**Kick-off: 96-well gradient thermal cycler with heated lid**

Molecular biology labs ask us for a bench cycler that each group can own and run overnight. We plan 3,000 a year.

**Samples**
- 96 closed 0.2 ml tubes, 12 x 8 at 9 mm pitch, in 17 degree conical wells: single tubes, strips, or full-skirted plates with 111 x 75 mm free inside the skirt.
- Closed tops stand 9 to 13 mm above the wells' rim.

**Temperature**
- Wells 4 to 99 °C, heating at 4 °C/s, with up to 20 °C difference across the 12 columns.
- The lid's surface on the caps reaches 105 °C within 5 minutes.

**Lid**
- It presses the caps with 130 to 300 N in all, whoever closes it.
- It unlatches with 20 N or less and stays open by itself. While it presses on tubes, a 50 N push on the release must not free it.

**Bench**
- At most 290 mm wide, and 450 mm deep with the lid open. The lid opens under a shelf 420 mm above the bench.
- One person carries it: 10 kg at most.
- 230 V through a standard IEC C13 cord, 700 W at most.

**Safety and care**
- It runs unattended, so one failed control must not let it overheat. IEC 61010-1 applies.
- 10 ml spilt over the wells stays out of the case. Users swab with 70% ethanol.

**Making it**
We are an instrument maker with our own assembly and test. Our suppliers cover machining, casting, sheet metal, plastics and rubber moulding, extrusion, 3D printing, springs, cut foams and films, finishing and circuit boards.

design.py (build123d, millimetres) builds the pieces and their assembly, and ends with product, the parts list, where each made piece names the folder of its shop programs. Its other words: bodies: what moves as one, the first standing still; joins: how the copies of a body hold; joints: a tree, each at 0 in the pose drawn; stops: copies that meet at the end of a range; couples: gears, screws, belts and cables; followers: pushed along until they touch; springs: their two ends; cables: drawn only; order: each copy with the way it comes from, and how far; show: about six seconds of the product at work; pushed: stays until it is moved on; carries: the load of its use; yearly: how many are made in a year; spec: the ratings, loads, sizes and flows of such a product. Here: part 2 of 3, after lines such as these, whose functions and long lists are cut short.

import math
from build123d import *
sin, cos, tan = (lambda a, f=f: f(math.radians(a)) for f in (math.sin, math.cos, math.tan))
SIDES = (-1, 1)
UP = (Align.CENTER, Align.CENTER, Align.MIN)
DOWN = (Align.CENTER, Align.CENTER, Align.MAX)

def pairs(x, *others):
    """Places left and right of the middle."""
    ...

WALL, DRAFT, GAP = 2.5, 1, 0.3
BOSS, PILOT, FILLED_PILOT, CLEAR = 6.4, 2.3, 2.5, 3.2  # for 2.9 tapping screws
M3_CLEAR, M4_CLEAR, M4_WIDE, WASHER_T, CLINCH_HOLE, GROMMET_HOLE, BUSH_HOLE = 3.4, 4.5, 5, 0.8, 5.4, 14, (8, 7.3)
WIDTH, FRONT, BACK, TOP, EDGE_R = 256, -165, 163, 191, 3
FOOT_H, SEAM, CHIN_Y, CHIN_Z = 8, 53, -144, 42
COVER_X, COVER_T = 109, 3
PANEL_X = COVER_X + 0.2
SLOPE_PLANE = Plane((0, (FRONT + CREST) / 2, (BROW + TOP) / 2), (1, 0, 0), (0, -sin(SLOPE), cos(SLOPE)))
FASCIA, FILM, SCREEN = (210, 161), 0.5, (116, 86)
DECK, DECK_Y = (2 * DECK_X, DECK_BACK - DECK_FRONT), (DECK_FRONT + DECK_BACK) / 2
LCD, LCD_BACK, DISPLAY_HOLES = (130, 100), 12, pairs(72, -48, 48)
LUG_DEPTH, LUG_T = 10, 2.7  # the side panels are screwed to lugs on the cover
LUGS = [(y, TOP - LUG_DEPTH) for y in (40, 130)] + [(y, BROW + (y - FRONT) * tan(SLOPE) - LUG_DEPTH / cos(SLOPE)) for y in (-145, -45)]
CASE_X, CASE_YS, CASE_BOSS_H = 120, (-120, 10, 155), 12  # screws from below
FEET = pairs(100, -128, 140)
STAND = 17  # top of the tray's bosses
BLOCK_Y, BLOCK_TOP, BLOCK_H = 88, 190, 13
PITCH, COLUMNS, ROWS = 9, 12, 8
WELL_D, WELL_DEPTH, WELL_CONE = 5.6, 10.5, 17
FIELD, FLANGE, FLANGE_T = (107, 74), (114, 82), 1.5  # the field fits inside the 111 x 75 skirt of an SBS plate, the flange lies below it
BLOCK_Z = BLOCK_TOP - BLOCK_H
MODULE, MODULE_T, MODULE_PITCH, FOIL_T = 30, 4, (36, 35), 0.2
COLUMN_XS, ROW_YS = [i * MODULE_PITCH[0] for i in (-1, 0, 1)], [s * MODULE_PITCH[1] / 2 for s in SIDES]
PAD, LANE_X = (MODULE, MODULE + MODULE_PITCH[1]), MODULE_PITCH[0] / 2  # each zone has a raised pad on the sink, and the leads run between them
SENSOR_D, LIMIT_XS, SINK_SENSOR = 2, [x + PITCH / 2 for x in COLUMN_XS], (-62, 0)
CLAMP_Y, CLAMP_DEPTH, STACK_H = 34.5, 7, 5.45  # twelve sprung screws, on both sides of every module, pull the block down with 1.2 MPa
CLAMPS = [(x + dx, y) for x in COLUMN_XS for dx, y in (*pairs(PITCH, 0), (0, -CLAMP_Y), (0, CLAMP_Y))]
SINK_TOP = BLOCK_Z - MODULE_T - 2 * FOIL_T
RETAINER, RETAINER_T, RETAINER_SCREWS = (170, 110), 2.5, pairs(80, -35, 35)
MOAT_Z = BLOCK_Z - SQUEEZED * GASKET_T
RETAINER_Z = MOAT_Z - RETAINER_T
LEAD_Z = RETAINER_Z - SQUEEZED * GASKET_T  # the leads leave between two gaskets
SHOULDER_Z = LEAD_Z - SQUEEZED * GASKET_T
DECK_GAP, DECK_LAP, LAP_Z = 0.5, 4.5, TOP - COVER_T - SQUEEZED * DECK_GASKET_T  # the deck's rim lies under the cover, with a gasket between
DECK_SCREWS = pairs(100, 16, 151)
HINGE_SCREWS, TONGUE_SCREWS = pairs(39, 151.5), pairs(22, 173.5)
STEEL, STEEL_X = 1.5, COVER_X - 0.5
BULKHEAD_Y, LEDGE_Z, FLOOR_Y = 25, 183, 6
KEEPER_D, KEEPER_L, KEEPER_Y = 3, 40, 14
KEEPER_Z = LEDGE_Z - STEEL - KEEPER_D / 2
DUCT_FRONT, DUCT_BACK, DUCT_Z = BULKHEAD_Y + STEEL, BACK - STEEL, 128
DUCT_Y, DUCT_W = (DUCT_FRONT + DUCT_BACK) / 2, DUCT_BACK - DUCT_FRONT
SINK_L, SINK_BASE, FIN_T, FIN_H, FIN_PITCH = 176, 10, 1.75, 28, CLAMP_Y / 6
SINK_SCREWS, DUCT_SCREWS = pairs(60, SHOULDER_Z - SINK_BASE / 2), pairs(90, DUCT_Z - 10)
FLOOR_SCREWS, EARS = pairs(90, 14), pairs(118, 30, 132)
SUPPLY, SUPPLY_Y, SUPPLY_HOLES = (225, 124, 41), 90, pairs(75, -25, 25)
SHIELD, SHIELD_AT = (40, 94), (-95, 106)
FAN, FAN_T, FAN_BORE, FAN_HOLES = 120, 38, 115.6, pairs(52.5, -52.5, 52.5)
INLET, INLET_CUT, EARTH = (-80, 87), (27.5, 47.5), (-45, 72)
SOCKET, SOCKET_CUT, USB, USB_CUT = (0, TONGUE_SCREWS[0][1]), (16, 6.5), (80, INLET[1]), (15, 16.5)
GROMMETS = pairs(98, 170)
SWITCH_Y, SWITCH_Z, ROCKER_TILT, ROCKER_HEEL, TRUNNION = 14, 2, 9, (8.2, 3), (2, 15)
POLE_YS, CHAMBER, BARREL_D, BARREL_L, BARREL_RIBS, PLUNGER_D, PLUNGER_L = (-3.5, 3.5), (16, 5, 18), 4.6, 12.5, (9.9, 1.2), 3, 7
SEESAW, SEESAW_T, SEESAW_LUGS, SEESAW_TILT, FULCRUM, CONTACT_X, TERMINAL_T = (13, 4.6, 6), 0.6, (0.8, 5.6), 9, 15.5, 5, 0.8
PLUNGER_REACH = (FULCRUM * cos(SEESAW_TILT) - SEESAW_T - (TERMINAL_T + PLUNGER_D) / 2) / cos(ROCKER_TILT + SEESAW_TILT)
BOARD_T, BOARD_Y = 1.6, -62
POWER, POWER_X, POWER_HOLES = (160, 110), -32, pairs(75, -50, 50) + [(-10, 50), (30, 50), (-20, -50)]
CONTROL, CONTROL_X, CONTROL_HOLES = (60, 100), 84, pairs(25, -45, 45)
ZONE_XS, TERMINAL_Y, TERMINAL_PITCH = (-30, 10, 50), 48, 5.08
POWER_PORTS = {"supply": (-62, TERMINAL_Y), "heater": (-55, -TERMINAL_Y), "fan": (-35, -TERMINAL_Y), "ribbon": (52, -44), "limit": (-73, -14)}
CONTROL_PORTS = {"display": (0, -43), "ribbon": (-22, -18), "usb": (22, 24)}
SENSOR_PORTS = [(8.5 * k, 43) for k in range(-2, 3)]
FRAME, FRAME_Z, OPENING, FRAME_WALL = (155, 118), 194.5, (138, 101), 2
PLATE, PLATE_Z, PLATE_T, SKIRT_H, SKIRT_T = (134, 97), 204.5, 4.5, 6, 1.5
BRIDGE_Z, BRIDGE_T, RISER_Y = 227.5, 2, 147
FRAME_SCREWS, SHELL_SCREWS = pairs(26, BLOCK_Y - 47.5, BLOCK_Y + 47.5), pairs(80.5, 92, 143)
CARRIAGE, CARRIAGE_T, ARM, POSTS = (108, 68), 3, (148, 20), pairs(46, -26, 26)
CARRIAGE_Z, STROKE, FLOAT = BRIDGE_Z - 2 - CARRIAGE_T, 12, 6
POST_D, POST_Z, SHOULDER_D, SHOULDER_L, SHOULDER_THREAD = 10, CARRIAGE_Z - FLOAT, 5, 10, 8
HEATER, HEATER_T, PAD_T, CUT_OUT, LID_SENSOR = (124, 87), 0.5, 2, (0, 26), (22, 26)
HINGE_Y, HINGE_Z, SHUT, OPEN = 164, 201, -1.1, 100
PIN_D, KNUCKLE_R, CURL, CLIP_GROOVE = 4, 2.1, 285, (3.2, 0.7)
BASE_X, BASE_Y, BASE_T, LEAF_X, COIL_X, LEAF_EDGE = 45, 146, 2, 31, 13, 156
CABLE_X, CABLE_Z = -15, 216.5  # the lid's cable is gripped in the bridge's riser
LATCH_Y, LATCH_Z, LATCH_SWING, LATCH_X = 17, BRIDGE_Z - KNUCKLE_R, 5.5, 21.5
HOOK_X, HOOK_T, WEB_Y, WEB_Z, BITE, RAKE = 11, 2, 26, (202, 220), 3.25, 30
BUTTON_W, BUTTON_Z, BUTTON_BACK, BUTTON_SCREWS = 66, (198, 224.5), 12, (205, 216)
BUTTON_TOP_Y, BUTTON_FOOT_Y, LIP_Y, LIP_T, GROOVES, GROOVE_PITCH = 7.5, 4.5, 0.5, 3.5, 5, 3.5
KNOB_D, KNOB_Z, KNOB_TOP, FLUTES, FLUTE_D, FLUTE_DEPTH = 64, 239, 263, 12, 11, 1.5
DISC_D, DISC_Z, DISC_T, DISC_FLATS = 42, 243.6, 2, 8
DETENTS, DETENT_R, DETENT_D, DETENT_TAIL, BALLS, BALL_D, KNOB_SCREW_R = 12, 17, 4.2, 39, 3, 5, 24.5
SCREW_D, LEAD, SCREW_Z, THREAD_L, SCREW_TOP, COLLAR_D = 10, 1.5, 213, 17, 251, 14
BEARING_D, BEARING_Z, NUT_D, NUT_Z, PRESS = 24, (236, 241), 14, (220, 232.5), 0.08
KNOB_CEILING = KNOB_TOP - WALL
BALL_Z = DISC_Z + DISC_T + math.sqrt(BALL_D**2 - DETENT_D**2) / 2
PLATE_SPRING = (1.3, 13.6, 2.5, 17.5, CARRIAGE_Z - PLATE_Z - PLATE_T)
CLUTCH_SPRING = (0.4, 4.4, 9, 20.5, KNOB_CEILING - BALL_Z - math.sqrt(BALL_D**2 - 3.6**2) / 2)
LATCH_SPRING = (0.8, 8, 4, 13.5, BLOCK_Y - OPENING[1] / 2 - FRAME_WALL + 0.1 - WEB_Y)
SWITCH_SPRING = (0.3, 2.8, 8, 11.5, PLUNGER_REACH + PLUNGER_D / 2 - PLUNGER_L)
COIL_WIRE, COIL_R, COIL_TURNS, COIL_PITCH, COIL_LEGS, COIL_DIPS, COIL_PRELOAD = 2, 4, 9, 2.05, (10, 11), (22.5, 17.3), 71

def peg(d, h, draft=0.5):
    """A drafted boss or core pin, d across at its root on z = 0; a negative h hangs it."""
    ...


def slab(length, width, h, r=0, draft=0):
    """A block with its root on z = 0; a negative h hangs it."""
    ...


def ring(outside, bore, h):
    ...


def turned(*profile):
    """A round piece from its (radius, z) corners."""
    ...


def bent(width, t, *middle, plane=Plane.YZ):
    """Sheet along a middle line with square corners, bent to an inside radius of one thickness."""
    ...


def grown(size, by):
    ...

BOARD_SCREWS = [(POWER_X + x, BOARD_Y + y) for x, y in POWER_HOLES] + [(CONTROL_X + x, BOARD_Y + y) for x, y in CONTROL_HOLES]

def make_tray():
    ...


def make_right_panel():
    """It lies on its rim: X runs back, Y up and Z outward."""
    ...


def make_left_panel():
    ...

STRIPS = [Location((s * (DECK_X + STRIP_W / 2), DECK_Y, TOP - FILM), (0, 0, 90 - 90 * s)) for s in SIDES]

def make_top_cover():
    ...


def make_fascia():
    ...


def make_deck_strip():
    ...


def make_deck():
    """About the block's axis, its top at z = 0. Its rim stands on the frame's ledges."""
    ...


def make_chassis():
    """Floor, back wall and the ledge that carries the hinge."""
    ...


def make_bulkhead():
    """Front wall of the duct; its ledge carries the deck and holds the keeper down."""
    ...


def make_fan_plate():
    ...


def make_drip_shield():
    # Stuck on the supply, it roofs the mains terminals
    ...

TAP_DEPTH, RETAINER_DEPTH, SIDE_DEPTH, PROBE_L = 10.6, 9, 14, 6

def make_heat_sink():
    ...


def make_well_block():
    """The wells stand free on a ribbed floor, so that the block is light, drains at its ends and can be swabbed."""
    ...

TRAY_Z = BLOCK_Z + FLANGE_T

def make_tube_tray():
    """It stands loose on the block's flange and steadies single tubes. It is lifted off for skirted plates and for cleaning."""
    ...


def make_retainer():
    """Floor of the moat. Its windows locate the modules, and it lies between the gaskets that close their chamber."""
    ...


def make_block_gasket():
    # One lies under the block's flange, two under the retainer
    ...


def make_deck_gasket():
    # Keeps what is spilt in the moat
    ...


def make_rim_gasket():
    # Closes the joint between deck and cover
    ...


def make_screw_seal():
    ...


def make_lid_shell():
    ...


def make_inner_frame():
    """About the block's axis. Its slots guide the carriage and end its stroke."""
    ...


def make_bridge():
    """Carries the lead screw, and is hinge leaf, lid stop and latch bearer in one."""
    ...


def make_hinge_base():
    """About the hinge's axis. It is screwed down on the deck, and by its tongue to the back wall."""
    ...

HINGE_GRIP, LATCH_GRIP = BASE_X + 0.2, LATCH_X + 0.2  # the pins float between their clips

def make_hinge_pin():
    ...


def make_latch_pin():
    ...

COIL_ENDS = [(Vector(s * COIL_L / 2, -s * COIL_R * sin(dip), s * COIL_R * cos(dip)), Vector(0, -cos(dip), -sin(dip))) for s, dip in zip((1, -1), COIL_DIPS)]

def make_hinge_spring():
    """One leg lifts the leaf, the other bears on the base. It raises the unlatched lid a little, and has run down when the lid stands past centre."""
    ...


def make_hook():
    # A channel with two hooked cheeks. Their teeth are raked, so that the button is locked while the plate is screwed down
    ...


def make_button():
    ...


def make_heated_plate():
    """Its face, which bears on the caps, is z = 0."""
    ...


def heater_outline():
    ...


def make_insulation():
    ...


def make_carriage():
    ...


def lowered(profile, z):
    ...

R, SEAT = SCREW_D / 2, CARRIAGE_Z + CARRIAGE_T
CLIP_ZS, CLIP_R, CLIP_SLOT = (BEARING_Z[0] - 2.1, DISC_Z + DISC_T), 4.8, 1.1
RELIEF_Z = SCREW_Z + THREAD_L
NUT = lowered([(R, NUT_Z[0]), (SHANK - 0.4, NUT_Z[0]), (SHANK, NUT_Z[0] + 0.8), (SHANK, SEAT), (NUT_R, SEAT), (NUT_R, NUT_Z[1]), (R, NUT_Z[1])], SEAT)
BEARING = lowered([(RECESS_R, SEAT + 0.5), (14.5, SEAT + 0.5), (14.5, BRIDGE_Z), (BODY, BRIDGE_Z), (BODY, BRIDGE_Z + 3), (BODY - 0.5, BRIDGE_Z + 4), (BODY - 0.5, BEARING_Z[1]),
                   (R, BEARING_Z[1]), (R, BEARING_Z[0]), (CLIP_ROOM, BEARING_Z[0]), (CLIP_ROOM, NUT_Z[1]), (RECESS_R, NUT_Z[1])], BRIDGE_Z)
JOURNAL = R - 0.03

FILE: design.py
SPINDLE = lowered([(0, SCREW_Z), (R - 1, SCREW_Z), (R, SCREW_Z + 1), (R, RELIEF_Z), (4, RELIEF_Z), (4, RELIEF_Z + 3), (JOURNAL, RELIEF_Z + 3),
                   (JOURNAL, CLIP_ZS[0]), (CLIP_R, CLIP_ZS[0]), (CLIP_R, CLIP_ZS[0] + CLIP_SLOT), (JOURNAL, CLIP_ZS[0] + CLIP_SLOT),
                   (JOURNAL, BEARING_Z[1] + 0.1), (COLLAR_D / 2, BEARING_Z[1] + 0.1), (COLLAR_D / 2, DISC_Z), (JOURNAL, DISC_Z),
                   (JOURNAL, CLIP_ZS[1]), (CLIP_R, CLIP_ZS[1]), (CLIP_R, CLIP_ZS[1] + CLIP_SLOT), (JOURNAL, CLIP_ZS[1] + CLIP_SLOT),
                   (JOURNAL, SCREW_TOP), (0, SCREW_TOP)], SCREW_Z)


def make_lead_nut():
    return turned(*NUT)  # M10 left hand; its shank is knurled. Thread, journal and thrust washer run in PTFE grease for 150 C


def make_screw_bearing():
    return turned(*BEARING)  # its seat is knurled; the nut stops on the step inside


def make_lead_screw():
    """M10, with flats for the clutch disc."""
    with BuildPart() as screw:
        add(turned(*SPINDLE))
        with Locations(*[(s * (DISC_FLATS / 2 + 2), 0, DISC_Z - SCREW_Z) for s in SIDES]):
            Box(4, SCREW_D, SCREW_D, align=UP, mode=Mode.SUBTRACT)
    return screw.part


def make_clutch_disc():
    """The balls slip clockwise up the detents' tails; anticlockwise they meet the steep round ends, so that the knob backs off harder than it tightens."""
    r = DETENT_D / 2
    with BuildPart() as disc:
        with BuildSketch() as holes:
            Circle(R + 0.1)
            Rectangle(DISC_FLATS + 0.2, 2 * SCREW_D, mode=Mode.INTERSECT)
            with PolarLocations(DETENT_R, DETENTS):
                Circle(r)
                Polygon((0, -r / sin(DETENT_TAIL)), *reversed(pairs(r * cos(DETENT_TAIL), -r * sin(DETENT_TAIL))), align=None)
        Cylinder(DISC_D / 2, DISC_T, align=UP)
        extrude(holes.sketch, DISC_T, mode=Mode.SUBTRACT)
    return disc.part


BALL_PLACES = [p.position for p in PolarLocations(DETENT_R, BALLS)]
KNOB_SCREWS = [p.position for p in PolarLocations(KNOB_SCREW_R, BALLS, 180 / BALLS)]


def make_knob_plate():
    with BuildPart() as plate:
        add(ring(KNOB_D - 7.5, COLLAR_D + 0.2, DISC_T))
        with Locations(*KNOB_SCREWS):
            Hole(CLEAR / 2)
    return plate.part


def knob_room():
    return peg(KNOB_D - 6.5, KNOB_CEILING - KNOB_Z, DRAFT)


def make_knob():
    h, ceiling = KNOB_TOP - KNOB_Z, KNOB_CEILING - KNOB_Z
    with BuildPart() as knob:
        add(peg(KNOB_D, h, DRAFT))
        fillet(knob.edges().group_by(Axis.Z)[-1], 1)
        with Locations((0, 0, h)), PolarLocations((KNOB_D + FLUTE_D) / 2 - FLUTE_DEPTH - h * tan(DRAFT), FLUTES, 180 / FLUTES):
            add(peg(FLUTE_D, -h, DRAFT), mode=Mode.SUBTRACT)
        add(knob_room(), mode=Mode.SUBTRACT)
        with Locations((0, 0, ceiling)):  # pockets and bosses
            for places, outside, bore, drop in ((BALL_PLACES, BALL_D + 3.6, BALL_D + 0.25, DISC_Z + DISC_T + GAP - KNOB_CEILING), (KNOB_SCREWS, BOSS, PILOT, DISC_Z - KNOB_CEILING)):
                with Locations(*places):
                    add(peg(outside, drop))
                    with Locations((0, 0, drop)):
                        add(peg(bore, -drop), mode=Mode.SUBTRACT)
            with PolarLocations(KNOB_SCREW_R + BOSS / 2 + 0.3, BALLS, 180 / BALLS):
                add(slab(2.6, 1.8, DISC_Z - KNOB_CEILING, draft=0.5))
    return knob.part


def spring(sizes):
    # The room that the fitted coil takes
    wire, outside, _, _, fitted = sizes
    return ring(outside, outside - 2 * wire, fitted)


def make_plate_spring():
    return spring(PLATE_SPRING)


def make_clutch_spring():
    return spring(CLUTCH_SPRING)


def make_latch_spring():
    return spring(LATCH_SPRING)


def board(size, holes):
    with BuildPart() as bare:
        add(slab(*size, BOARD_T))
        with Locations(*holes):
            Hole(CLEAR / 2)
    return bare.part


def make_power_board():
    return board(POWER, POWER_HOLES)


def make_control_board():
    return board(CONTROL, CONTROL_HOLES)


# Bought parts

def make_tapping_screw(d, length):
    r, k = 0.95 * d, 0.83 * d
    with BuildPart() as screw:
        add(turned((0, -length), (0.1 * d, -length), (d / 2, 0.8 * d - length), (d / 2, 0), (r, 0), (r, 0.55 * k), (0.65 * r, k), (0, k)))
        with Locations((0, 0, k)), PolarLocations(0, 2, 0, 180):
            Box(d, 0.2 * d, k, mode=Mode.SUBTRACT)
    return screw.part


def socket_screw(*profile):
    with BuildPart() as screw:
        add(turned(*profile))
        with BuildSketch(Plane.XY.offset(profile[-1][1])):
            RegularPolygon(1.25, 6, major_radius=False)
        extrude(amount=-1.4, mode=Mode.SUBTRACT)
    return screw.part


def make_button_screw(length):
    return socket_screw((0, -length), (1.55, -length), (2, 0.5 - length), (2, 0), (3.8, 0), (3.8, 0.35), (3.45, 0.9), (2.6, 1.7), (1.55, 2.2), (0, 2.2))


def make_cap_screw(length):
    return socket_screw((0, -length), (1.2, -length), (1.5, 0.3 - length), (1.5, 0), (2.75, 0), (2.75, 2.7), (2.45, 3), (0, 3))


def make_shoulder_screw():
    r, top = SHOULDER_D / 2, SHOULDER_L + 4
    return socket_screw((0, -SHOULDER_THREAD), (1.6, -SHOULDER_THREAD), (2, 0.4 - SHOULDER_THREAD), (2, -2), (1.5, -2), (1.5, 0), (r, 0), (r, SHOULDER_L), (4.5, SHOULDER_L), (4.5, top), (0, top))


def make_nut():
    with BuildPart() as nut:
        with BuildSketch():
            RegularPolygon(3.5, 6, major_radius=False)
            Circle(2, mode=Mode.SUBTRACT)
        extrude(amount=3.2)
    return nut.part


def make_clinch_nut():
    return turned((2, -0.9), (CLINCH_HOLE / 2, -0.9), (CLINCH_HOLE / 2, 0), (3.95, 0), (3.95, 2), (2, 2))


def make_e_clip():
    with BuildPart() as clip:
        add(ring(7, CLIP_GROOVE[0], 0.6))
        with Locations((3, 0)):
            Box(6, 2.7, 2, mode=Mode.SUBTRACT)
    return clip.part


def make_circlip():
    with BuildPart() as clip:
        with BuildSketch():
            with Locations((0, 0.36)):
                Circle(CLIP_R + 1.44)
            with Locations((0, -5.5)):
                Rectangle(8.4, 5)
            Circle(CLIP_R + 3.3, mode=Mode.INTERSECT)
            Circle(CLIP_R, mode=Mode.SUBTRACT)
            Rectangle(2.4, 10, align=(Align.CENTER, Align.MAX), mode=Mode.SUBTRACT)
            with Locations(*pairs(2.7, -6)):
                Circle(0.75, mode=Mode.SUBTRACT)
        extrude(amount=1)
    return clip.part


def make_disc_springs():
    return ring(8, 3.2, STACK_H)


def make_grommet():
    r = GROMMET_HOLE / 2
    return turned((r - 2, 2), (r + 2, 2), (r + 2, 0), (r, 0), (r, -STEEL), (r + 2, -STEEL), (r + 2, -STEEL - 2), (r - 2, -STEEL - 2))


def make_bushing():
    with BuildPart() as bushing:
        add(turned((1.9, -7.2), (3.1, -7.2), (4.5, -BRIDGE_T - 0.1), (3.9, -BRIDGE_T - 0.1), (3.9, 0), (1.9, 0)))
        Box(20, BUSH_HOLE[1] - 0.2, 20, mode=Mode.INTERSECT)
        add(ring(11, 3.8, 4.8))
        Box(20, 9.7, 20, mode=Mode.INTERSECT)
    return bushing.part


SOCKET_L, PLUG_L, USB_L = 12, 9, 20


def make_keeper():
    r = KEEPER_D / 2
    return turned((0, 0), (r - 0.3, 0), (r, 0.3), (r, KEEPER_L - 0.3), (r - 0.3, KEEPER_L), (0, KEEPER_L))


def panel_socket(cut, depth):
    half = cut[0] / 2
    with BuildPart() as socket:
        add([slab(*grown(cut, 1.5), 1.5, 1), slab(*grown(cut, -0.1), -depth, 0.5)])
        with BuildSketch(Plane.XZ):
            Polygon((-half - 0.6, -STEEL - 0.1), (0.3 - half, -7), (half - 0.3, -7), (half + 0.6, -STEEL - 0.1), align=None)  # snaps
        extrude(amount=cut[1] / 4, both=True)
    return socket.part


def make_usb_socket():
    """USB type B: mouth 8.45 x 7.78, tongue 5.6 x 3.18."""
    with BuildPart() as socket:
        add(panel_socket(USB_CUT, USB_L))
        with BuildSketch(Plane.XY.offset(1.5)) as mouth:
            Rectangle(8.45, 7.78)
            chamfer(mouth.vertices().group_by(Axis.Y)[0], 1.4)
            Rectangle(5.6, 3.18, mode=Mode.SUBTRACT)
        extrude(amount=-8.9, mode=Mode.SUBTRACT)
    return socket.part


def plug_nose(play=0):
    with BuildPart() as nose:
        with Locations((0, 0, 1.5)):
            add(slab(12 + play, 4 + play, -8 - play))
        with Locations((0, 0, -3.5)):
            Box(13 + play, 2 + play, 1.5 + play)  # its catches
    return nose.part


def make_lid_socket():
    return panel_socket(SOCKET_CUT, SOCKET_L) - plug_nose(0.2)


def make_lid_plug():
    return plug_nose() + Pos(0, 0, 1.5) * slab(14, 6, PLUG_L - 1.5, 1)


def make_foot():
    return turned((1.65, 0), (7.5, 0), (6.3, 1 - FOOT_H), (5.5, -FOOT_H), (3.4, -FOOT_H), (3.4, -2.2), (1.65, -2.2))


def make_earth_lug():
    with BuildPart() as lug:
        with Locations((3, 0, 0)):
            add(slab(14, 8, 1.6, 3.9))
        add(Solid.make_cylinder(2.1, 7, Plane((7, 0, 2.1), z_dir=(1, 0, 0))))
        Hole(2.15)
    return lug.part


def make_display():
    with BuildPart() as display:
        with Locations((0, 0, -FILM)):
            add(slab(*LCD, FILM - LCD_BACK))
        with Locations((0, 0, -LCD_BACK)):
            add(slab(156, 108, -BOARD_T, 3))
            with Locations((50, 0)):
                add(slab(8, 14, -8))  # supply and serial plug
        with Locations(*DISPLAY_HOLES):
            Hole(CLEAR / 2)
    return display.part


def make_fan_frame():
    with BuildPart() as frame:
        with Locations((0, 0, 0), (0, 0, FAN_T - 5)):
            add(slab(FAN, FAN, 5, 6.3))
        Cylinder(FAN / 2 - 0.2, FAN_T, align=UP)
        Hole(FAN_BORE / 2)
        Cylinder(27, 4.5, align=UP)
        with PolarLocations(0, 2, 0, 180):
            Box(FAN_BORE + 1, 4.6, 4.5, align=UP)
        with Locations(*FAN_HOLES):
            Cylinder(4.5, FAN_T, align=UP)
            Hole(2.15)
    return frame.part


def make_fan_rotor():
    with BuildPart() as rotor:
        with Locations((0, 0, 4.9)):
            Cylinder(27, FAN_T - 5.4, align=UP)
        with PolarLocations(38, 5), Locations(Location((0, 0, 21), (42, 0, 0))):
            Box(31, 42, 1.5)
    return rotor.part


def make_fan_guard():
    with BuildPart() as guard:
        with BuildSketch():
            for r in range(12, FAN // 2 + 1, 8):
                add(Face(Wire.make_circle(r), [Wire.make_circle(r - 2)]))
            with PolarLocations(0, 2, 45, 180):
                SlotCenterToCenter(2 * math.hypot(*FAN_HOLES[0]), 8)
            with Locations(*FAN_HOLES):
                Circle(M4_CLEAR / 2, mode=Mode.SUBTRACT)
        extrude(amount=1)
    return guard.part


TERMINALS = [(8.5 - SUPPLY[0] / 2, 54 - 9.5 * k, SUPPLY[2] - 10.5) for k in range(9)]  # L, N, earth, three minus, three plus


def make_supply():
    length, width, h = SUPPLY
    with BuildPart() as supply:
        Box(length, width, 1.5, align=UP)
        with Locations((8.5, 0)):
            Box(length - 17, width, h, align=UP)
        with Locations((TERMINALS[4][0] + 1, TERMINALS[4][1])):
            Box(15, 87, h - 13, align=UP)
        with Locations(*TERMINALS):
            Cylinder(3.3, 2.5, align=DOWN)
        with Locations((length / 2 - 38, 0, h)):
            Hole(30, 1)
        with Locations(*SUPPLY_HOLES):
            Hole(2, 4)
    return supply.part


INLET_TABS = [*[(x, SWITCH_Y + y) for x in (4, -4) for y in POLE_YS], *pairs(7, -15.5), (0, -11.5)]  # live and neutral: switched, switch, inlet; earth


def pole_chamber():
    """The room of one pole. In it stand the fixed contact, the terminal on which the blade rocks, and a dead rest."""
    with BuildPart() as chamber:
        with BuildSketch(Plane.XZ):
            Rectangle(CHAMBER[0], CHAMBER[2], align=(Align.CENTER, Align.MAX))
            with Locations(*[(x, -FULCRUM - abs(x) * tan(SEESAW_TILT) - CHAMBER[2] / 2) for x in (-CONTACT_X, 0, CONTACT_X)]):
                SlotCenterToCenter(CHAMBER[2], TERMINAL_T, 90, mode=Mode.SUBTRACT)
        extrude(amount=CHAMBER[1] / 2, both=True)
        Box(*grown(SEESAW_LUGS, 0.2), FULCRUM, align=DOWN)
    return chamber.part


def make_inlet():
    """IEC C14: pins 4 x 2, 14 apart."""
    with BuildPart() as inlet:
        add([slab(31, 51.5, 3, 2), slab(*grown(INLET_CUT, -0.2), -24, 2.3)])
        with BuildSketch(Plane.XY.offset(3)):
            with Locations((0, -13.5)):
                Polygon((-12.3, -8.3), (12.3, -8.3), (12.3, 3.3), (7.3, 8.3), (-7.3, 8.3), (-12.3, 3.3), align=None)
                with Locations((-7, -2), (7, -2), (0, 2)):
                    Rectangle(2, 4, mode=Mode.SUBTRACT)
        extrude(amount=-16.5, mode=Mode.SUBTRACT)
        with Locations((0, SWITCH_Y, SWITCH_Z)):  # inside of the switch
            with Locations((0, 0, -ROCKER_HEEL[0] * sin(ROCKER_TILT) - ROCKER_HEEL[1] * cos(ROCKER_TILT))):
                Box(19.2, 13, 9, align=UP, mode=Mode.SUBTRACT)  # its floor stops the rocker both ways
            Cylinder(TRUNNION[0] / 2 + 0.05, TRUNNION[1] + 0.4, rotation=(90, 0, 0), mode=Mode.SUBTRACT)
            with Locations(*[(0, y) for y in POLE_YS]):
                add(pole_chamber(), mode=Mode.SUBTRACT)
        with BuildSketch(Plane.XY.offset(3)):  # seam of the fuse drawer
            Rectangle(24, 8)
            Rectangle(23, 7, mode=Mode.SUBTRACT)
        extrude(amount=-1.5, mode=Mode.SUBTRACT)
        with Locations(*[(x, y, -24) for x, y in INLET_TABS]):
            Box(0.8, 4.8, 8, align=DOWN)
        with BuildSketch(Plane.XZ):
            Polygon((-14.4, -STEEL - 0.1), (-13.2, -8.5), (13.2, -8.5), (14.4, -STEEL - 0.1), align=None)  # snaps
        extrude(amount=4, both=True)
    return inlet.part


def make_rocker():
    with BuildPart() as rocker:
        with BuildSketch(Plane.XZ):
            Polygon((-8.8, 3.2), (0, 1.8), (8.8, 3.2), *reversed(pairs(ROCKER_HEEL[0], -ROCKER_HEEL[1])), align=None)
        extrude(amount=6.3, both=True)
        Cylinder(TRUNNION[0] / 2, TRUNNION[1], rotation=(90, 0, 0))
        with Locations(*[(0, y) for y in POLE_YS]):  # the plungers' barrels, with ribs that force a stuck blade over
            Cylinder(BARREL_D / 2, BARREL_L, align=DOWN)
            Box(*BARREL_RIBS, BARREL_L, align=DOWN)
            Cylinder(PLUNGER_D / 2 + 0.05, BARREL_L, align=DOWN, mode=Mode.SUBTRACT)
    return rocker.part


def make_switch_plunger():
    # Its greased nose slides along the blade and tips it as it passes the fulcrum
    with BuildPart() as plunger:
        Sphere(PLUNGER_D / 2)
        Cylinder(PLUNGER_D / 2, PLUNGER_L - PLUNGER_D / 2, align=UP)
    return plunger.part


def make_contact_blade():
    # About its fulcrum. Two lugs keep it in place
    (left, right), floor = pairs(SEESAW[0] / 2, SEESAW[2]), (TERMINAL_T + SEESAW_T) / 2
    with BuildPart() as blade:
        add(bent(SEESAW[1], SEESAW_T, left, *pairs(SEESAW[0] / 2, floor), right, plane=Plane.XZ))
        with Locations((0, 0, floor)):
            Box(*SEESAW_LUGS, SEESAW_T)
    return blade.part


TUBE_H, TUBE_D, TUBE_CONE, TUBE_XS = 22, 6, 11, (-4.5 * PITCH, 4.5 * PITCH)
TUBE_Z = BLOCK_TOP + (TUBE_D - WELL_D) / 2 / tan(WELL_CONE / 2) - TUBE_CONE


def make_tube_strip():
    """Eight capped tubes: tube 0.2 at pitch 9."""
    r = TUBE_D / 2
    with BuildPart() as strip:
        with GridLocations(0, PITCH, 1, ROWS):
            add(turned((0, 0), (r - TUBE_CONE * tan(WELL_CONE / 2), 0), (r, TUBE_CONE), (r, TUBE_H - 2), (3.5, TUBE_H - 2), (3.5, TUBE_H), (0, TUBE_H)))
        with Locations((0, 0, TUBE_H - 1.5)):
            Box(2, (ROWS - 1) * PITCH, 0.6)
    return strip.part


# Where the pieces stand

def facing(way, x, y, z):
    """A place whose z axis points that way."""
    return Location((x, y, z), {"+x": (0, 90, 0), "-x": (0, -90, 0), "+y": (-90, 0, 0), "-y": (90, 0, 0), "-z": (0, 180, 0)}[way])


def on_axis(z, x=0, y=0):
    return Pos(x, BLOCK_Y + y, z)


SLOPED = SLOPE_PLANE.location
FAN_PLACE = facing("-z", 0, DUCT_Y, DUCT_Z - STEEL)
SUPPLY_PLACE = Pos(0, SUPPLY_Y, STAND + STEEL)
INLET_PLACE = Location((INLET[0], BACK, INLET[1]), (90, 180, 0))
ROCKER_PLACE = INLET_PLACE * Location((0, SWITCH_Y, SWITCH_Z), (0, -ROCKER_TILT, 0))
SPRING_PLACES, PLUNGER_PLACES = ([ROCKER_PLACE * Pos(0, y, -depth) for y in POLE_YS] for depth in (SWITCH_SPRING[4], PLUNGER_REACH))
FULCRUMS = [INLET_PLACE * Location((0, SWITCH_Y + y, SWITCH_Z - FULCRUM), (0, SEESAW_TILT, 0)) for y in POLE_YS]
MODULES = [(x, y) for y in ROW_YS for x in COLUMN_XS]
CLAMP_SEAT = SHOULDER_Z - SINK_BASE - WASHER_T
EARTH_SEATS = (DUCT_BACK, DUCT_BACK - 5.3)
PLATE_TOP = PLATE_Z + PLATE_T
CLUTCH_SEAT = KNOB_CEILING - CLUTCH_SPRING[4]

if __name__ == "__main__":
    small, long = make_tapping_screw(2.9, 9.5), make_tapping_screw(3.5, 13)
    m4 = {length: make_button_screw(length) for length in (5, 6, 8, 12, 14, 45)}
    shoulder, clamp_screw, nut, lock_washer, clinch = make_shoulder_screw(), make_cap_screw(30), make_nut(), ring(8, 4.3, 0.5), make_clinch_nut()
    foot, grommet, e_clip, circlip, strip, tubes = make_foot(), make_grommet(), make_e_clip(), make_circlip(), make_deck_strip(), make_tube_strip()
    module, foil, probe = slab(MODULE, MODULE, MODULE_T), slab(MODULE, MODULE, FOIL_T), Cylinder(SENSOR_D / 2, PROBE_L, align=UP)
    ball, washer, discs, seal, lug = Sphere(BALL_D / 2), ring(9, 4.3, WASHER_T), make_disc_springs(), make_screw_seal(), make_earth_lug()
    plate_spring, clutch_spring, gasket = make_plate_spring(), make_clutch_spring(), make_block_gasket()
    walls = (("-y", BULKHEAD_Y), ("+y", BACK))
    assembly = Compound(children=[
        Pos() * make_tray(),  # Tray-1
        Plane.YZ.offset(PANEL_X).location * make_right_panel(),  # Right panel-1
        Plane.YZ.offset(-PANEL_X).location * make_left_panel(),  # Left panel-1
        SLOPED * make_top_cover(),  # Top cover-1
        SLOPED * Pos(0, 0, -FILM) * make_fascia(),  # Fascia-1
        SLOPED * make_display(),  # Touch display-1
        *[place * strip for place in STRIPS],  # Deck strip
        on_axis(TOP) * make_deck(),  # Deck-1
        *[Pos(x, y, FOOT_H) * foot for x, y in FEET],  # Foot
        *[facing("-z", x, y, FOOT_H - 2.2) * small for x, y in FEET],  # Foot screw
        *[facing("-z", x, y, SEAM - WALL) * long for x, y in pairs(CASE_X, *CASE_YS)],  # Case screw
        *[facing(way, s * (COVER_X - LUG_T), y, z) * long for s, way in ((-1, "+x"), (1, "-x")) for y, z in LUGS],  # Panel screw
        *[SLOPED * facing("-z", x, y, -LCD_BACK - BOARD_T) * small for x, y in DISPLAY_HOLES],  # Display screw
        Pos() * make_chassis(),  # Chassis-1
        Pos() * make_bulkhead(),  # Bulkhead-1
        Pos(0, DUCT_Y, DUCT_Z) * make_fan_plate(),  # Fan plate-1
        *[Pos(x, y, STAND + STEEL) * small for x, y in EARS],  # Chassis screw
        *[facing("-z", x, y, STAND) * m4[6] for x, y in FLOOR_SCREWS],  # Floor screw
        *[Pos(x, y, STAND + 2 * STEEL) * clinch for x, y in FLOOR_SCREWS],  # Floor nut
        *[facing(way, x, y, z) * m4[6] for way, y in walls for x, z in DUCT_SCREWS],  # Duct screw
        *[facing(way, x, y, z) * clinch for way, y in (("+y", DUCT_FRONT + STEEL), ("-y", DUCT_BACK - STEEL)) for x, z in DUCT_SCREWS],  # Duct nut
        *[facing(way, x, y, z) * m4[12] for way, y in walls for x, z in SINK_SCREWS],  # Sink screw
        *[facing("-z", x, y, LEDGE_Z - STEEL) * clinch for x, y in DECK_SCREWS],  # Deck nut
        *[facing("-z", x, y, LEDGE_Z - STEEL) * clinch for x, y in HINGE_SCREWS],  # Hinge nut
        *[facing("-y", x, DUCT_BACK, z) * clinch for x, z in TONGUE_SCREWS],  # Tongue nut
        *[facing("-y", x, BULKHEAD_Y, z) * grommet for x, z in GROMMETS],  # Grommet
        facing("+y", SOCKET[0], BACK, SOCKET[1]) * make_lid_socket(),  # Lid socket-1
        facing("+y", SOCKET[0], BACK, SOCKET[1]) * make_lid_plug(),  # Lid plug-1
        facing("+y", USB[0], BACK, USB[1]) * make_usb_socket(),  # USB socket-1
        FAN_PLACE * make_fan_frame(),  # Fan frame-1
        FAN_PLACE * make_fan_rotor(),  # Fan rotor-1
        FAN_PLACE * Pos(0, 0, FAN_T) * make_fan_guard(),  # Fan guard-1
        *[Pos(x, DUCT_Y + y, DUCT_Z) * m4[45] for x, y in FAN_HOLES],  # Fan screw
        *[FAN_PLACE * Pos(x, y, FAN_T + 1) * lock_washer for x, y in FAN_HOLES],  # Fan lock washer
        *[FAN_PLACE * Pos(x, y, FAN_T + 1.5) * nut for x, y in FAN_HOLES],  # Fan nut
        SUPPLY_PLACE * make_supply(),  # Power supply-1
        Pos(*SHIELD_AT, STAND + STEEL + SUPPLY[2]) * make_drip_shield(),  # Drip shield-1
        *[facing("-z", x, SUPPLY_Y + y, STAND) * m4[5] for x, y in SUPPLY_HOLES],  # Supply screw
        INLET_PLACE * make_inlet(),  # Mains inlet-1
        ROCKER_PLACE * make_rocker(),  # Mains rocker-1
        *[place * spring(SWITCH_SPRING) for place in SPRING_PLACES],  # Switch spring
        *[place * make_switch_plunger() for place in PLUNGER_PLACES],  # Switch plunger
        *[place * make_contact_blade() for place in FULCRUMS],  # Contact blade
        facing("-y", EARTH[0], BACK, EARTH[1]) * Cylinder(2, 15, align=UP),  # Earth stud-1
        *[facing("-y", EARTH[0], y, EARTH[1]) * Rot(0, 0, turn) * lug for y, turn in zip(EARTH_SEATS, (90, 180))],  # Earth lug
        *[facing("-y", EARTH[0], y - 1.6, EARTH[1]) * lock_washer for y in EARTH_SEATS],  # Earth lock washer
        *[facing("-y", EARTH[0], y - 2.1, EARTH[1]) * nut for y in EARTH_SEATS],  # Earth nut
        Pos(POWER_X, BOARD_Y, STAND) * make_power_board(),  # Power board-1
        Pos(CONTROL_X, BOARD_Y, STAND) * make_control_board(),  # Control board-1
        *[Pos(x, y, STAND + BOARD_T) * small for x, y in BOARD_SCREWS],  # Board screw
        Pos(0, DUCT_Y, SINK_TOP) * make_heat_sink(),  # Heat sink-1
        *[on_axis(z, x, y) * foil for z in (SINK_TOP, BLOCK_Z - FOIL_T) for x, y in MODULES],  # Graphite foil
        *[on_axis(SINK_TOP + FOIL_T, x, y) * module for x, y in MODULES],  # Peltier module
        on_axis(BLOCK_Z) * make_well_block(),  # Well block-1
        *[on_axis(BLOCK_Z, x) * probe for x in COLUMN_XS],  # Thermistor
        on_axis(SHOULDER_Z - PROBE_L, *SINK_SENSOR) * probe,  # Thermistor-4
        *[on_axis(BLOCK_Z, x) * probe for x in LIMIT_XS],  # Limit sensor
        *[on_axis(SHOULDER_Z - SINK_BASE, x, y) * seal for x, y in CLAMPS],  # Screw seal
        *[on_axis(CLAMP_SEAT, x, y) * ring(9, 3.2, WASHER_T) for x, y in CLAMPS],  # Clamp washer
        *[on_axis(CLAMP_SEAT - STACK_H, x, y) * discs for x, y in CLAMPS],  # Disc springs
        *[facing("-z", x, BLOCK_Y + y, CLAMP_SEAT - STACK_H) * clamp_screw for x, y in CLAMPS],  # Clamp screw
        *[on_axis(z) * gasket for z in (SHOULDER_Z, LEAD_Z, MOAT_Z)],  # Block gasket
        on_axis(RETAINER_Z) * make_retainer(),  # Retainer-1
        *[on_axis(MOAT_Z, x, y) * washer for x, y in RETAINER_SCREWS],  # Retainer washer
        *[on_axis(MOAT_Z + WASHER_T, x, y) * m4[14] for x, y in RETAINER_SCREWS],  # Retainer screw
        on_axis(MOAT_Z) * make_deck_gasket(),  # Deck gasket-1
        Pos(0, DECK_Y, LAP_Z) * make_rim_gasket(),  # Rim gasket-1
        facing("+x", -KEEPER_L / 2, KEEPER_Y, KEEPER_Z) * make_keeper(),  # Keeper-1
        on_axis(TRAY_Z) * make_tube_tray(),  # Tube tray-1
        *[on_axis(TUBE_Z, x) * tubes for x in TUBE_XS],  # Tube strip
        *[Pos(x, y, LAP_Z) * m4[8] for x, y in DECK_SCREWS],  # Deck screw
        Pos(0, HINGE_Y, HINGE_Z) * make_hinge_base(),  # Hinge base-1
        *[Pos(x, y, TOP + BASE_T) * m4[14] for x, y in HINGE_SCREWS],  # Hinge screw
        *[facing("+y", x, BACK + BASE_T, z) * m4[6] for x, z in TONGUE_SCREWS],  # Tongue screw
        facing("+x", 0, HINGE_Y, HINGE_Z) * make_hinge_pin(),  # Hinge pin-1
        Pos(0, HINGE_Y, HINGE_Z) * make_hinge_spring(),  # Hinge spring-1
        *[facing("+x", s * (HINGE_GRIP + 0.45) - 0.3, HINGE_Y, HINGE_Z) * Rot(0, 0, -120) * e_clip for s in SIDES],  # Hinge clip
        Pos() * make_bridge(),  # Bridge-1
        facing("+y", CABLE_X, RISER_Y + BRIDGE_T / 2, CABLE_Z) * make_bushing(),  # Cable bushing-1
        Pos() * make_lid_shell(),  # Lid shell-1
        *[facing("-z", x, y, BRIDGE_Z) * small for x, y in SHELL_SCREWS],  # Shell screw
        on_axis(FRAME_Z) * make_inner_frame(),  # Inner frame-1
        *[Pos(x, y, BRIDGE_Z + BRIDGE_T) * small for x, y in FRAME_SCREWS],  # Frame screw
        Pos() * make_hook(),  # Hook-1
        facing("-y", 0, BUTTON_BACK, BUTTON_Z[0]) * make_button(),  # Button-1
        *[facing("+y", 0, WEB_Y, z) * small for z in BUTTON_SCREWS],  # Button screw
        facing("+x", 0, LATCH_Y, LATCH_Z) * make_latch_pin(),  # Latch pin-1
        *[facing("+x", s * (LATCH_GRIP + 0.45) - 0.3, LATCH_Y, LATCH_Z) * Rot(0, 0, 90) * e_clip for s in SIDES],  # Latch clip
        facing("+y", 0, WEB_Y, BUTTON_SCREWS[0]) * make_latch_spring(),  # Latch spring-1
        on_axis(BRIDGE_Z) * make_screw_bearing(),  # Screw bearing-1
        on_axis(SCREW_Z) * make_lead_screw(),  # Lead screw-1
        on_axis(BEARING_Z[0] - 1) * ring(16, SCREW_D, 1),  # Thrust washer-1
        on_axis(CLIP_ZS[0] + 0.1) * circlip,  # Circlip-1
        on_axis(CLIP_ZS[1]) * circlip,  # Circlip-2
        on_axis(DISC_Z) * make_clutch_disc(),  # Clutch disc-1
        on_axis(DISC_Z - DISC_T) * make_knob_plate(),  # Knob plate-1
        on_axis(KNOB_Z) * make_knob(),  # Knob-1
        *[facing("-z", p.X, BLOCK_Y + p.Y, DISC_Z - DISC_T) * small for p in KNOB_SCREWS],  # Knob screw
        *[on_axis(BALL_Z, p.X, p.Y) * ball for p in BALL_PLACES],  # Clutch ball
        *[on_axis(CLUTCH_SEAT, p.X, p.Y) * clutch_spring for p in BALL_PLACES],  # Clutch spring
        on_axis(CARRIAGE_Z) * make_carriage(),  # Carriage-1
        on_axis(SEAT) * make_lead_nut(),  # Lead nut-1
        on_axis(PLATE_Z) * make_heated_plate(),  # Heated plate-1
        *[on_axis(SEAT, x, y) * ring(10, 5.3, 1) for x, y in POSTS],  # Post washer

        *[on_axis(POST_Z, x, y) * shoulder for x, y in POSTS],  # Guide post
        *[on_axis(PLATE_TOP, x, y) * plate_spring for x, y in POSTS],  # Plate spring
        on_axis(PLATE_TOP) * extrude(heater_outline(), HEATER_T),  # Foil heater-1
        on_axis(PLATE_TOP + HEATER_T) * make_insulation(),  # Insulation-1
        on_axis(PLATE_TOP + HEATER_T, *CUT_OUT) * slab(20, 7.5, 3.5, 1),  # Thermal cut-out-1
        on_axis(PLATE_TOP + HEATER_T, *LID_SENSOR) * slab(8, 4, 1.5, 1),  # Lid thermistor-1
    ])


def copies(name, count):
    return [f"{name}-{k}" for k in range(1, count + 1)]


def made(name, material, finish, **more):
    return {name: {"folder": name.lower().replace(" ", "_"), "material": material, "finish": finish, **more}}


def bought(what, *names, **more):
    return {name: {"bought": what, **more} for name in names}


def thread(male, d, pitch, start, end, at=(0, 0)):
    return [{"male": male, "d": d, "pitch": pitch, "from": [*at, start], "to": [*at, end]}]


def put(names, way, travel, count=0):
    return {"put": copies(names, count) if count else [names] if isinstance(names, str) else names, "from": way, "travel": travel}


def group(name, first, *steps):
    return {"group": name, "steps": [{"put": [first]}, *steps]}


def joint(name, kind, on, moves, at, axis, span=None, **more):
    return {"name": name, "type": kind, "on": on, "moves": moves, "at": list(at), "axis": axis, **({"range": span} if span else {}), **more}


def coil(copy, sizes, seat, start, rest, way=(0, 0, 1)):
    return {"copy": copy, "from": [seat, list(start)], "to": [rest, list(Vector(start) + Vector(way) * sizes[4])]}


def wire(colour, d, *points):
    """Its points are on the base, unless they name a body."""
    return {"d": d, "finish": f"{colour} plastic", "through": [[p[3] if len(p) > 3 else "base", list(p[:3])] for p in points]}


# Wiring
WIRE_Z, ROW_IN, PLUG_PITCH = SINK_TOP + FOIL_T + MODULE_T / 2, ROW_YS[1] - MODULE / 2, 2.5
TABS = [tuple((INLET_PLACE * Pos(x, y, -32)).position) for x, y in INLET_TABS]
POLES = [tuple((SUPPLY_PLACE * Pos(terminal)).position) for terminal in TERMINALS]
LUG_IN, LUG_OUT = (EARTH[0], EARTH_SEATS[0] - 2.1, EARTH[1] + 14), (EARTH[0] - 14, EARTH_SEATS[1] - 2.1, EARTH[1])
LID_PARTS = [(x, BLOCK_Y + y, PLATE_TOP + HEATER_T + 1, "plate") for x, y in (CUT_OUT, LID_SENSOR)]


def to_pad(board_x, port, pin, pitch=TERMINAL_PITCH):
    """Down onto a plug, or into a screw terminal from the board's edge; pin counts half pitches from its middle."""
    x, y, z, out = board_x + port[0] + pin * pitch / 2, BOARD_Y + port[1], STAND + BOARD_T, port[1] / TERMINAL_Y
    return [(x, y + 14 * out, z + 20), (x, y + 10 * out, z + 4.5), (x, y + 4 * out, z + 3.5), (x, y, z)] if abs(out) == 1 else [(x, y, SEAM), (x, y, z)]


def to_sensor_plug(sensor, side):
    return to_pad(CONTROL_X, SENSOR_PORTS[sensor], side, PLUG_PITCH)


def through_bulkhead(side):
    x, z = GROMMETS[side > 0]
    return [(x, DUCT_FRONT + 9, z), (x, DUCT_FRONT + 2, z), (x, BULKHEAD_Y - 3, z), (x, 12, z - 10), (x, 4, DUCT_Z)]


def out_of_chamber(x, side):
    """From between the rows of modules, down into a lane of the sink, and out between the two gaskets."""
    lane, out = side * LANE_X, BLOCK_Y - FLANGE[1] / 2
    return [(x, BLOCK_Y - ROW_IN + 0.6, WIRE_Z), (lane, BLOCK_Y - ROW_IN + 1, WIRE_Z), (lane, BLOCK_Y - ROW_IN, LEAD_Z), (lane, BLOCK_Y - 10, LEAD_Z), (lane, out, LEAD_Z),
            (lane + 8 * side, out - 6, LEAD_Z), (side * SINK_L / 2, out - 6, LEAD_Z), *through_bulkhead(side)]


def to_supply(pole):
    """Down round the drip shield, and into the terminal from the side."""
    (x, y, z), edge = pole, SHIELD_AT[0] - SHIELD[0] / 2
    return [(edge - 3, y, SEAM + 16), (edge - 6, y, z), (edge, y, z - 1), (x - 5, y, z), pole]


# The lid's four leads run in a sleeve through the bushing, and in a slack loop under the tail to their plug
LID_CABLE = [(CABLE_X, BLOCK_Y + 46, CABLE_Z + 1, "lid"), (CABLE_X, RISER_Y - 7, CABLE_Z, "lid"), (CABLE_X, RISER_Y + 7, CABLE_Z, "lid"), (CABLE_X / 2, HINGE_Y + 5, CABLE_Z - 3, "lid"),
             (SOCKET[0], BACK + 18, HINGE_Z - 6), (SOCKET[0], BACK + 18, SOCKET[1] + 7), (SOCKET[0], BACK + PLUG_L + 3, SOCKET[1]), (SOCKET[0], BACK + PLUG_L, SOCKET[1])]
FROM_LID = [(0, BLOCK_Y + 38, PLATE_TOP + 5, "plate"), *LID_CABLE]
HEATER_TAB = (10, BLOCK_Y + CUT_OUT[1] + 5, PLATE_TOP + HEATER_T, "plate")
FROM_SOCKET = [(SOCKET[0], BACK - SOCKET_L, SOCKET[1]), (SOCKET[0] - 5, BACK - SOCKET_L - 3, SOCKET[1]), (-SINK_L / 2, BACK - SOCKET_L - 3, SOCKET[1]),
               (GROMMETS[0][0], BLOCK_Y + 45, LEAD_Z), *through_bulkhead(-1)]
LIMITS = [(x, BLOCK_Y, BLOCK_Z) for x in LIMIT_XS]

CABLES = [
    *[wire(colour, 2.4, a, (a[0], a[1] - 9, (a[2] + b[2]) / 2), b) for colour, a, b in (("brown", TABS[4], TABS[2]), ("blue", TABS[5], TABS[3]))],
    *[wire(colour, 2.4, a, (a[0] - 3, a[1] - 12, a[2] - 4), *to_supply(pole)) for colour, a, pole in zip(("brown", "blue", "green"), (TABS[0], TABS[1], LUG_OUT), POLES)],
    wire("green", 2.4, TABS[6], (TABS[6][0] + 6, TABS[6][1] - 8, TABS[6][2]), (LUG_IN[0] - 12, TABS[6][1], LUG_IN[2] - 4), (LUG_IN[0] - 12, LUG_IN[1] - 1, LUG_IN[2] + 2), LUG_IN),
    *[wire(colour, 3.6, *reversed(to_supply(pole)), (-85, BULKHEAD_Y + 10, SEAM + 16), (-85, 5, SEAM + 16), *to_pad(POWER_X, POWER_PORTS["supply"], s))
      for colour, pole, s in (("red", POLES[7], -1), ("black", POLES[4], 1))],
    wire("black", 3.8, (0, HEATER_TAB[1], PLATE_TOP + 4, "plate"), *FROM_LID),
    wire("red", 1.3, LID_PARTS[0], (-12, *LID_PARTS[0][1:]), (-14, LID_PARTS[0][1], PLATE_TOP + HEATER_T, "plate")),
    *[wire("yellow", 0.6, a, *[(p[0], BLOCK_Y + ROW_IN - 0.5, WIRE_Z) for p in (a, b)], b) for a, b in zip(LIMITS, LIMITS[1:])],
]
for k, (x, side) in enumerate(zip(COLUMN_XS, (-1, 1, 1))):
    corner = math.copysign(MODULE / 2 - 1.5, side * LANE_X - x)
    CABLES += [
        wire("red", 1.4, (x - corner, BLOCK_Y - ROW_IN, WIRE_Z), (x - corner, BLOCK_Y + ROW_IN, WIRE_Z)),
        *[wire(colour, 1.4, (x + corner, BLOCK_Y + s * ROW_IN, WIRE_Z), *out_of_chamber(x + corner, side)[1:], *to_pad(POWER_X, (ZONE_XS[k], TERMINAL_Y), s)) for s, colour in zip(SIDES, ("red", "black"))],
        *[wire("white", 0.6, (x, BLOCK_Y, BLOCK_Z), *out_of_chamber(x, side), *to_sensor_plug(k, s)) for s in SIDES],
    ]
for s, colour, limit in zip(SIDES, ("red", "black"), LIMITS[::2]):
    CABLES += [
        wire("white", 0.6, *[(SINK_SENSOR[0], BLOCK_Y, z) for z in (SHOULDER_Z, LEAD_Z)], (-SINK_L / 2, BLOCK_Y - 5, LEAD_Z), (GROMMETS[0][0], BLOCK_Y - 20, LEAD_Z), *through_bulkhead(-1), *to_sensor_plug(3, s)),
        wire("yellow", 0.6, limit, *out_of_chamber(limit[0], -1), *to_pad(POWER_X, POWER_PORTS["limit"], s, PLUG_PITCH)),
        wire("white", 0.6, LID_PARTS[1], *FROM_LID), wire("white", 0.6, *FROM_SOCKET, *to_sensor_plug(4, s)),
        wire(colour, 1.3, LID_PARTS[0] if s < 0 else HEATER_TAB, *FROM_LID), wire(colour, 1.3, *FROM_SOCKET, *to_pad(POWER_X, POWER_PORTS["heater"], s)),
        wire(colour, 1.2, (s - 50, DUCT_Y - FAN / 2, DUCT_Z - FAN_T), (s - 55, 10, DUCT_Z - FAN_T - 5), *to_pad(POWER_X, POWER_PORTS["fan"], s)),
        wire("grey", 2, *reversed(to_pad(POWER_X, POWER_PORTS["ribbon"], s)), *to_pad(CONTROL_X, CONTROL_PORTS["ribbon"], s)),
    ]
for colour, pin in (("red", -3), ("white", -1), ("yellow", 1), ("black", 3)):
    CABLES += [
        wire(colour, 1.4, tuple((SLOPED * Pos(50, pin * PLUG_PITCH / 2, -LCD_BACK - 8)).position), *to_pad(CONTROL_X, CONTROL_PORTS["display"], pin, PLUG_PITCH)),
        wire(colour, 1.2, *[(USB[0] + pin, y, USB[1]) for y in (BACK - USB_L, BLOCK_Y, FLOOR_Y)], *to_pad(CONTROL_X, CONTROL_PORTS["usb"], pin, PLUG_PITCH)),
    ]

ABOVE, BELOW, AHEAD, BEHIND, LEFT, RIGHT = [0, 0, 1], [0, 0, -1], [0, -1, 0], [0, 1, 0], [-1, 0, 0], [1, 0, 0]
OUT, IN, UNDER_TAIL = list(SLOPE_PLANE.z_dir), list(-SLOPE_PLANE.z_dir), [0, cos(30), -sin(30)]
SILVER, CASE, ZINC, STAINLESS = "#c4c6cc paint", "PC-ABS V0", "galvanised steel DX51D", "stainless steel 304"
STRONG = "structural steel S355"  # the cold-forming grade S355MC
HINGE, LATCH, AXIS = Vector(0, HINGE_Y, HINGE_Z), Vector(0, LATCH_Y, LATCH_Z), Vector(0, BLOCK_Y, KNOB_Z)
LEG_TIPS = [list(HINGE + root + way * leg) for (root, way), leg in zip(COIL_ENDS, COIL_LEGS)]
CLEAR_CAPS = PLATE_Z - TUBE_Z - TUBE_H
TOUCH, CLAMPED = math.floor(360 * CLEAR_CAPS / LEAD), 1530
CLINCHED = {"Bulkhead-1": copies("Floor nut", 2) + copies("Deck nut", 2), "Fan plate-1": copies("Duct nut", 4), "Chassis-1": copies("Deck nut", 4)[2:] + copies("Hinge nut", 2) + copies("Tongue nut", 2)}
MAINS_UNIT = "IEC appliance inlet with two-pole switch and fuse, C14, 10 A, snap-in, 1.5 mm, rocker 3 N, its springs 0.66 N/mm, free length 11.5"
SWITCH_SPRINGS, PLUNGERS, SEESAWS = (copies(name, len(POLE_YS)) for name in ("Switch spring", "Switch plunger", "Contact blade"))
MAINS_ON, UP_BARREL = 2 * ROCKER_TILT, list(Plane(ROCKER_PLACE).z_dir)
BLOCK_PROBES = copies("Thermistor", 3) + copies("Limit sensor", 3)
LID_OPEN, AWAY = {"latch": LATCH_SWING, "lid": OPEN}, 195
BUTTON_AT, KNOB_AT = [0, LIP_Y, BUTTON_Z[0] + 2], [KNOB_D / 2, BLOCK_Y, KNOB_TOP - 6]

product = {
    "name": "96-well gradient thermal cycler",
    "yearly": 3000,
    "pieces": {
        **made("Tray", CASE, SILVER), **made("Right panel", CASE, SILVER), **made("Left panel", CASE, SILVER), **made("Top cover", CASE, SILVER),
        **made("Fascia", "PC", "#15161a plastic"), **made("Deck strip", "PC", "#1c1d20 plastic"), **made("Drip shield", "PC V0", "#1c1d20 plastic"),
        **made("Deck", "PBT-GF30 V0", "#1c1d20 plastic"), **made("Retainer", "PPS-GF40", "#1c1d20 plastic"), **made("Tube tray", "PPS-GF40", "#1c1d20 plastic"),
        **made("Chassis", ZINC, "zinc steel"), **made("Bulkhead", ZINC, "zinc steel"), **made("Fan plate", ZINC, "zinc steel"),
        **made("Heat sink", "aluminium 6063-T6", "aluminium"), **made("Well block", "aluminium 6061-T6", "aluminium"),
        **made("Block gasket", "foam", "black foam"), **made("Deck gasket", "foam", "black foam"), **made("Rim gasket", "foam", "black foam"),  # closed-cell silicone sponge with an adhesive back
        **made("Screw seal", "silicone", "grey rubber"),
        **made("Power board", "FR4", "green plastic"), **made("Control board", "FR4", "green plastic"),
        **made("Hinge base", STRONG, "black paint"), **made("Hinge pin", "stainless steel 303", "stainless steel"), **made("Hinge spring", "spring steel", "steel"),
        **made("Lid shell", CASE, SILVER), **made("Inner frame", "PBT-GF30 V0", "#e6e8ee plastic"), **made("Bridge", STRONG, "zinc steel"),
        **made("Hook", STAINLESS, "stainless steel"), **made("Button", CASE, SILVER), **made("Latch pin", "stainless steel 303", "stainless steel"),
        **made("Heated plate", "aluminium 6061-T6", "black anodised aluminium"), **made("Carriage", "aluminium 6061-T6", "aluminium"),
        **made("Insulation", "felt", "yellow felt"),  # aramid felt
        **made("Lead screw", "stainless steel 303", "stainless steel", threads=thread(True, SCREW_D, LEAD, 0, THREAD_L)),
        **made("Lead nut", "brass C360", "brass", threads=thread(False, SCREW_D, LEAD, NUT_Z[0] - SEAT, NUT_Z[1] - SEAT)), **made("Screw bearing", "brass C360", "brass"),
        **made("Knob", "ABS", "chrome"), **made("Knob plate", "acetal (POM)", "white plastic"), **made("Clutch disc", "steel C45", "blackened steel"),
        **made("Plate spring", "spring steel", "steel"), **made("Clutch spring", "spring steel", "steel"), **made("Latch spring", "spring steel", "steel"),
        **bought("TAPPING 2.9x9.5", "Foot screw", "Display screw", "Chassis screw", "Board screw", "Shell screw", "Frame screw", "Button screw", "Knob screw"),
        **bought("TAPPING 3.5x13", "Case screw", "Panel screw"),
        **bought("ISO7380 M4x5", "Supply screw"), **bought("ISO7380 M4x6", "Floor screw", "Duct screw", "Tongue screw"), **bought("ISO7380 M4x8", "Deck screw"),
        **bought("ISO7380 M4x14", "Hinge screw", finish="blackened steel"), **bought("ISO7380 M4x12", "Sink screw"), **bought("ISO7380 M4x14", "Retainer screw"), **bought("ISO7380 M4x45", "Fan screw"),
        **bought("ISO4762 M3x30", "Clamp screw", material=STAINLESS, finish="stainless steel"), **bought("ISO2338 3x40", "Keeper", material="stainless steel 303", finish="stainless steel"),
        **bought("ISO4032 M4", "Earth nut", "Fan nut"), **bought("STUD M4x15", "Earth stud"),
        **bought("CLINCH M4", "Floor nut", "Duct nut", "Deck nut", "Hinge nut", "Tongue nut"),
        **bought("ISO7089 M4", "Retainer washer"), **bought("ISO7089 M5", "Post washer"),
        **bought("large or penny washer ISO7093 M3, 9 x 0.8, zinc steel", "Clamp washer", material="steel", finish="zinc steel", grams=0.35),
        **bought("DIN6799 3.2", "Hinge clip", "Latch clip"), **bought("BALL 5", "Clutch ball"),
        **bought("shoulder screw 5 x 10, M4, 12.9", "Guide post", material="alloy steel 42CrMo4", finish="blackened steel", grams=4, threads=thread(True, 4, 0.7, -2, -SHOULDER_THREAD)),
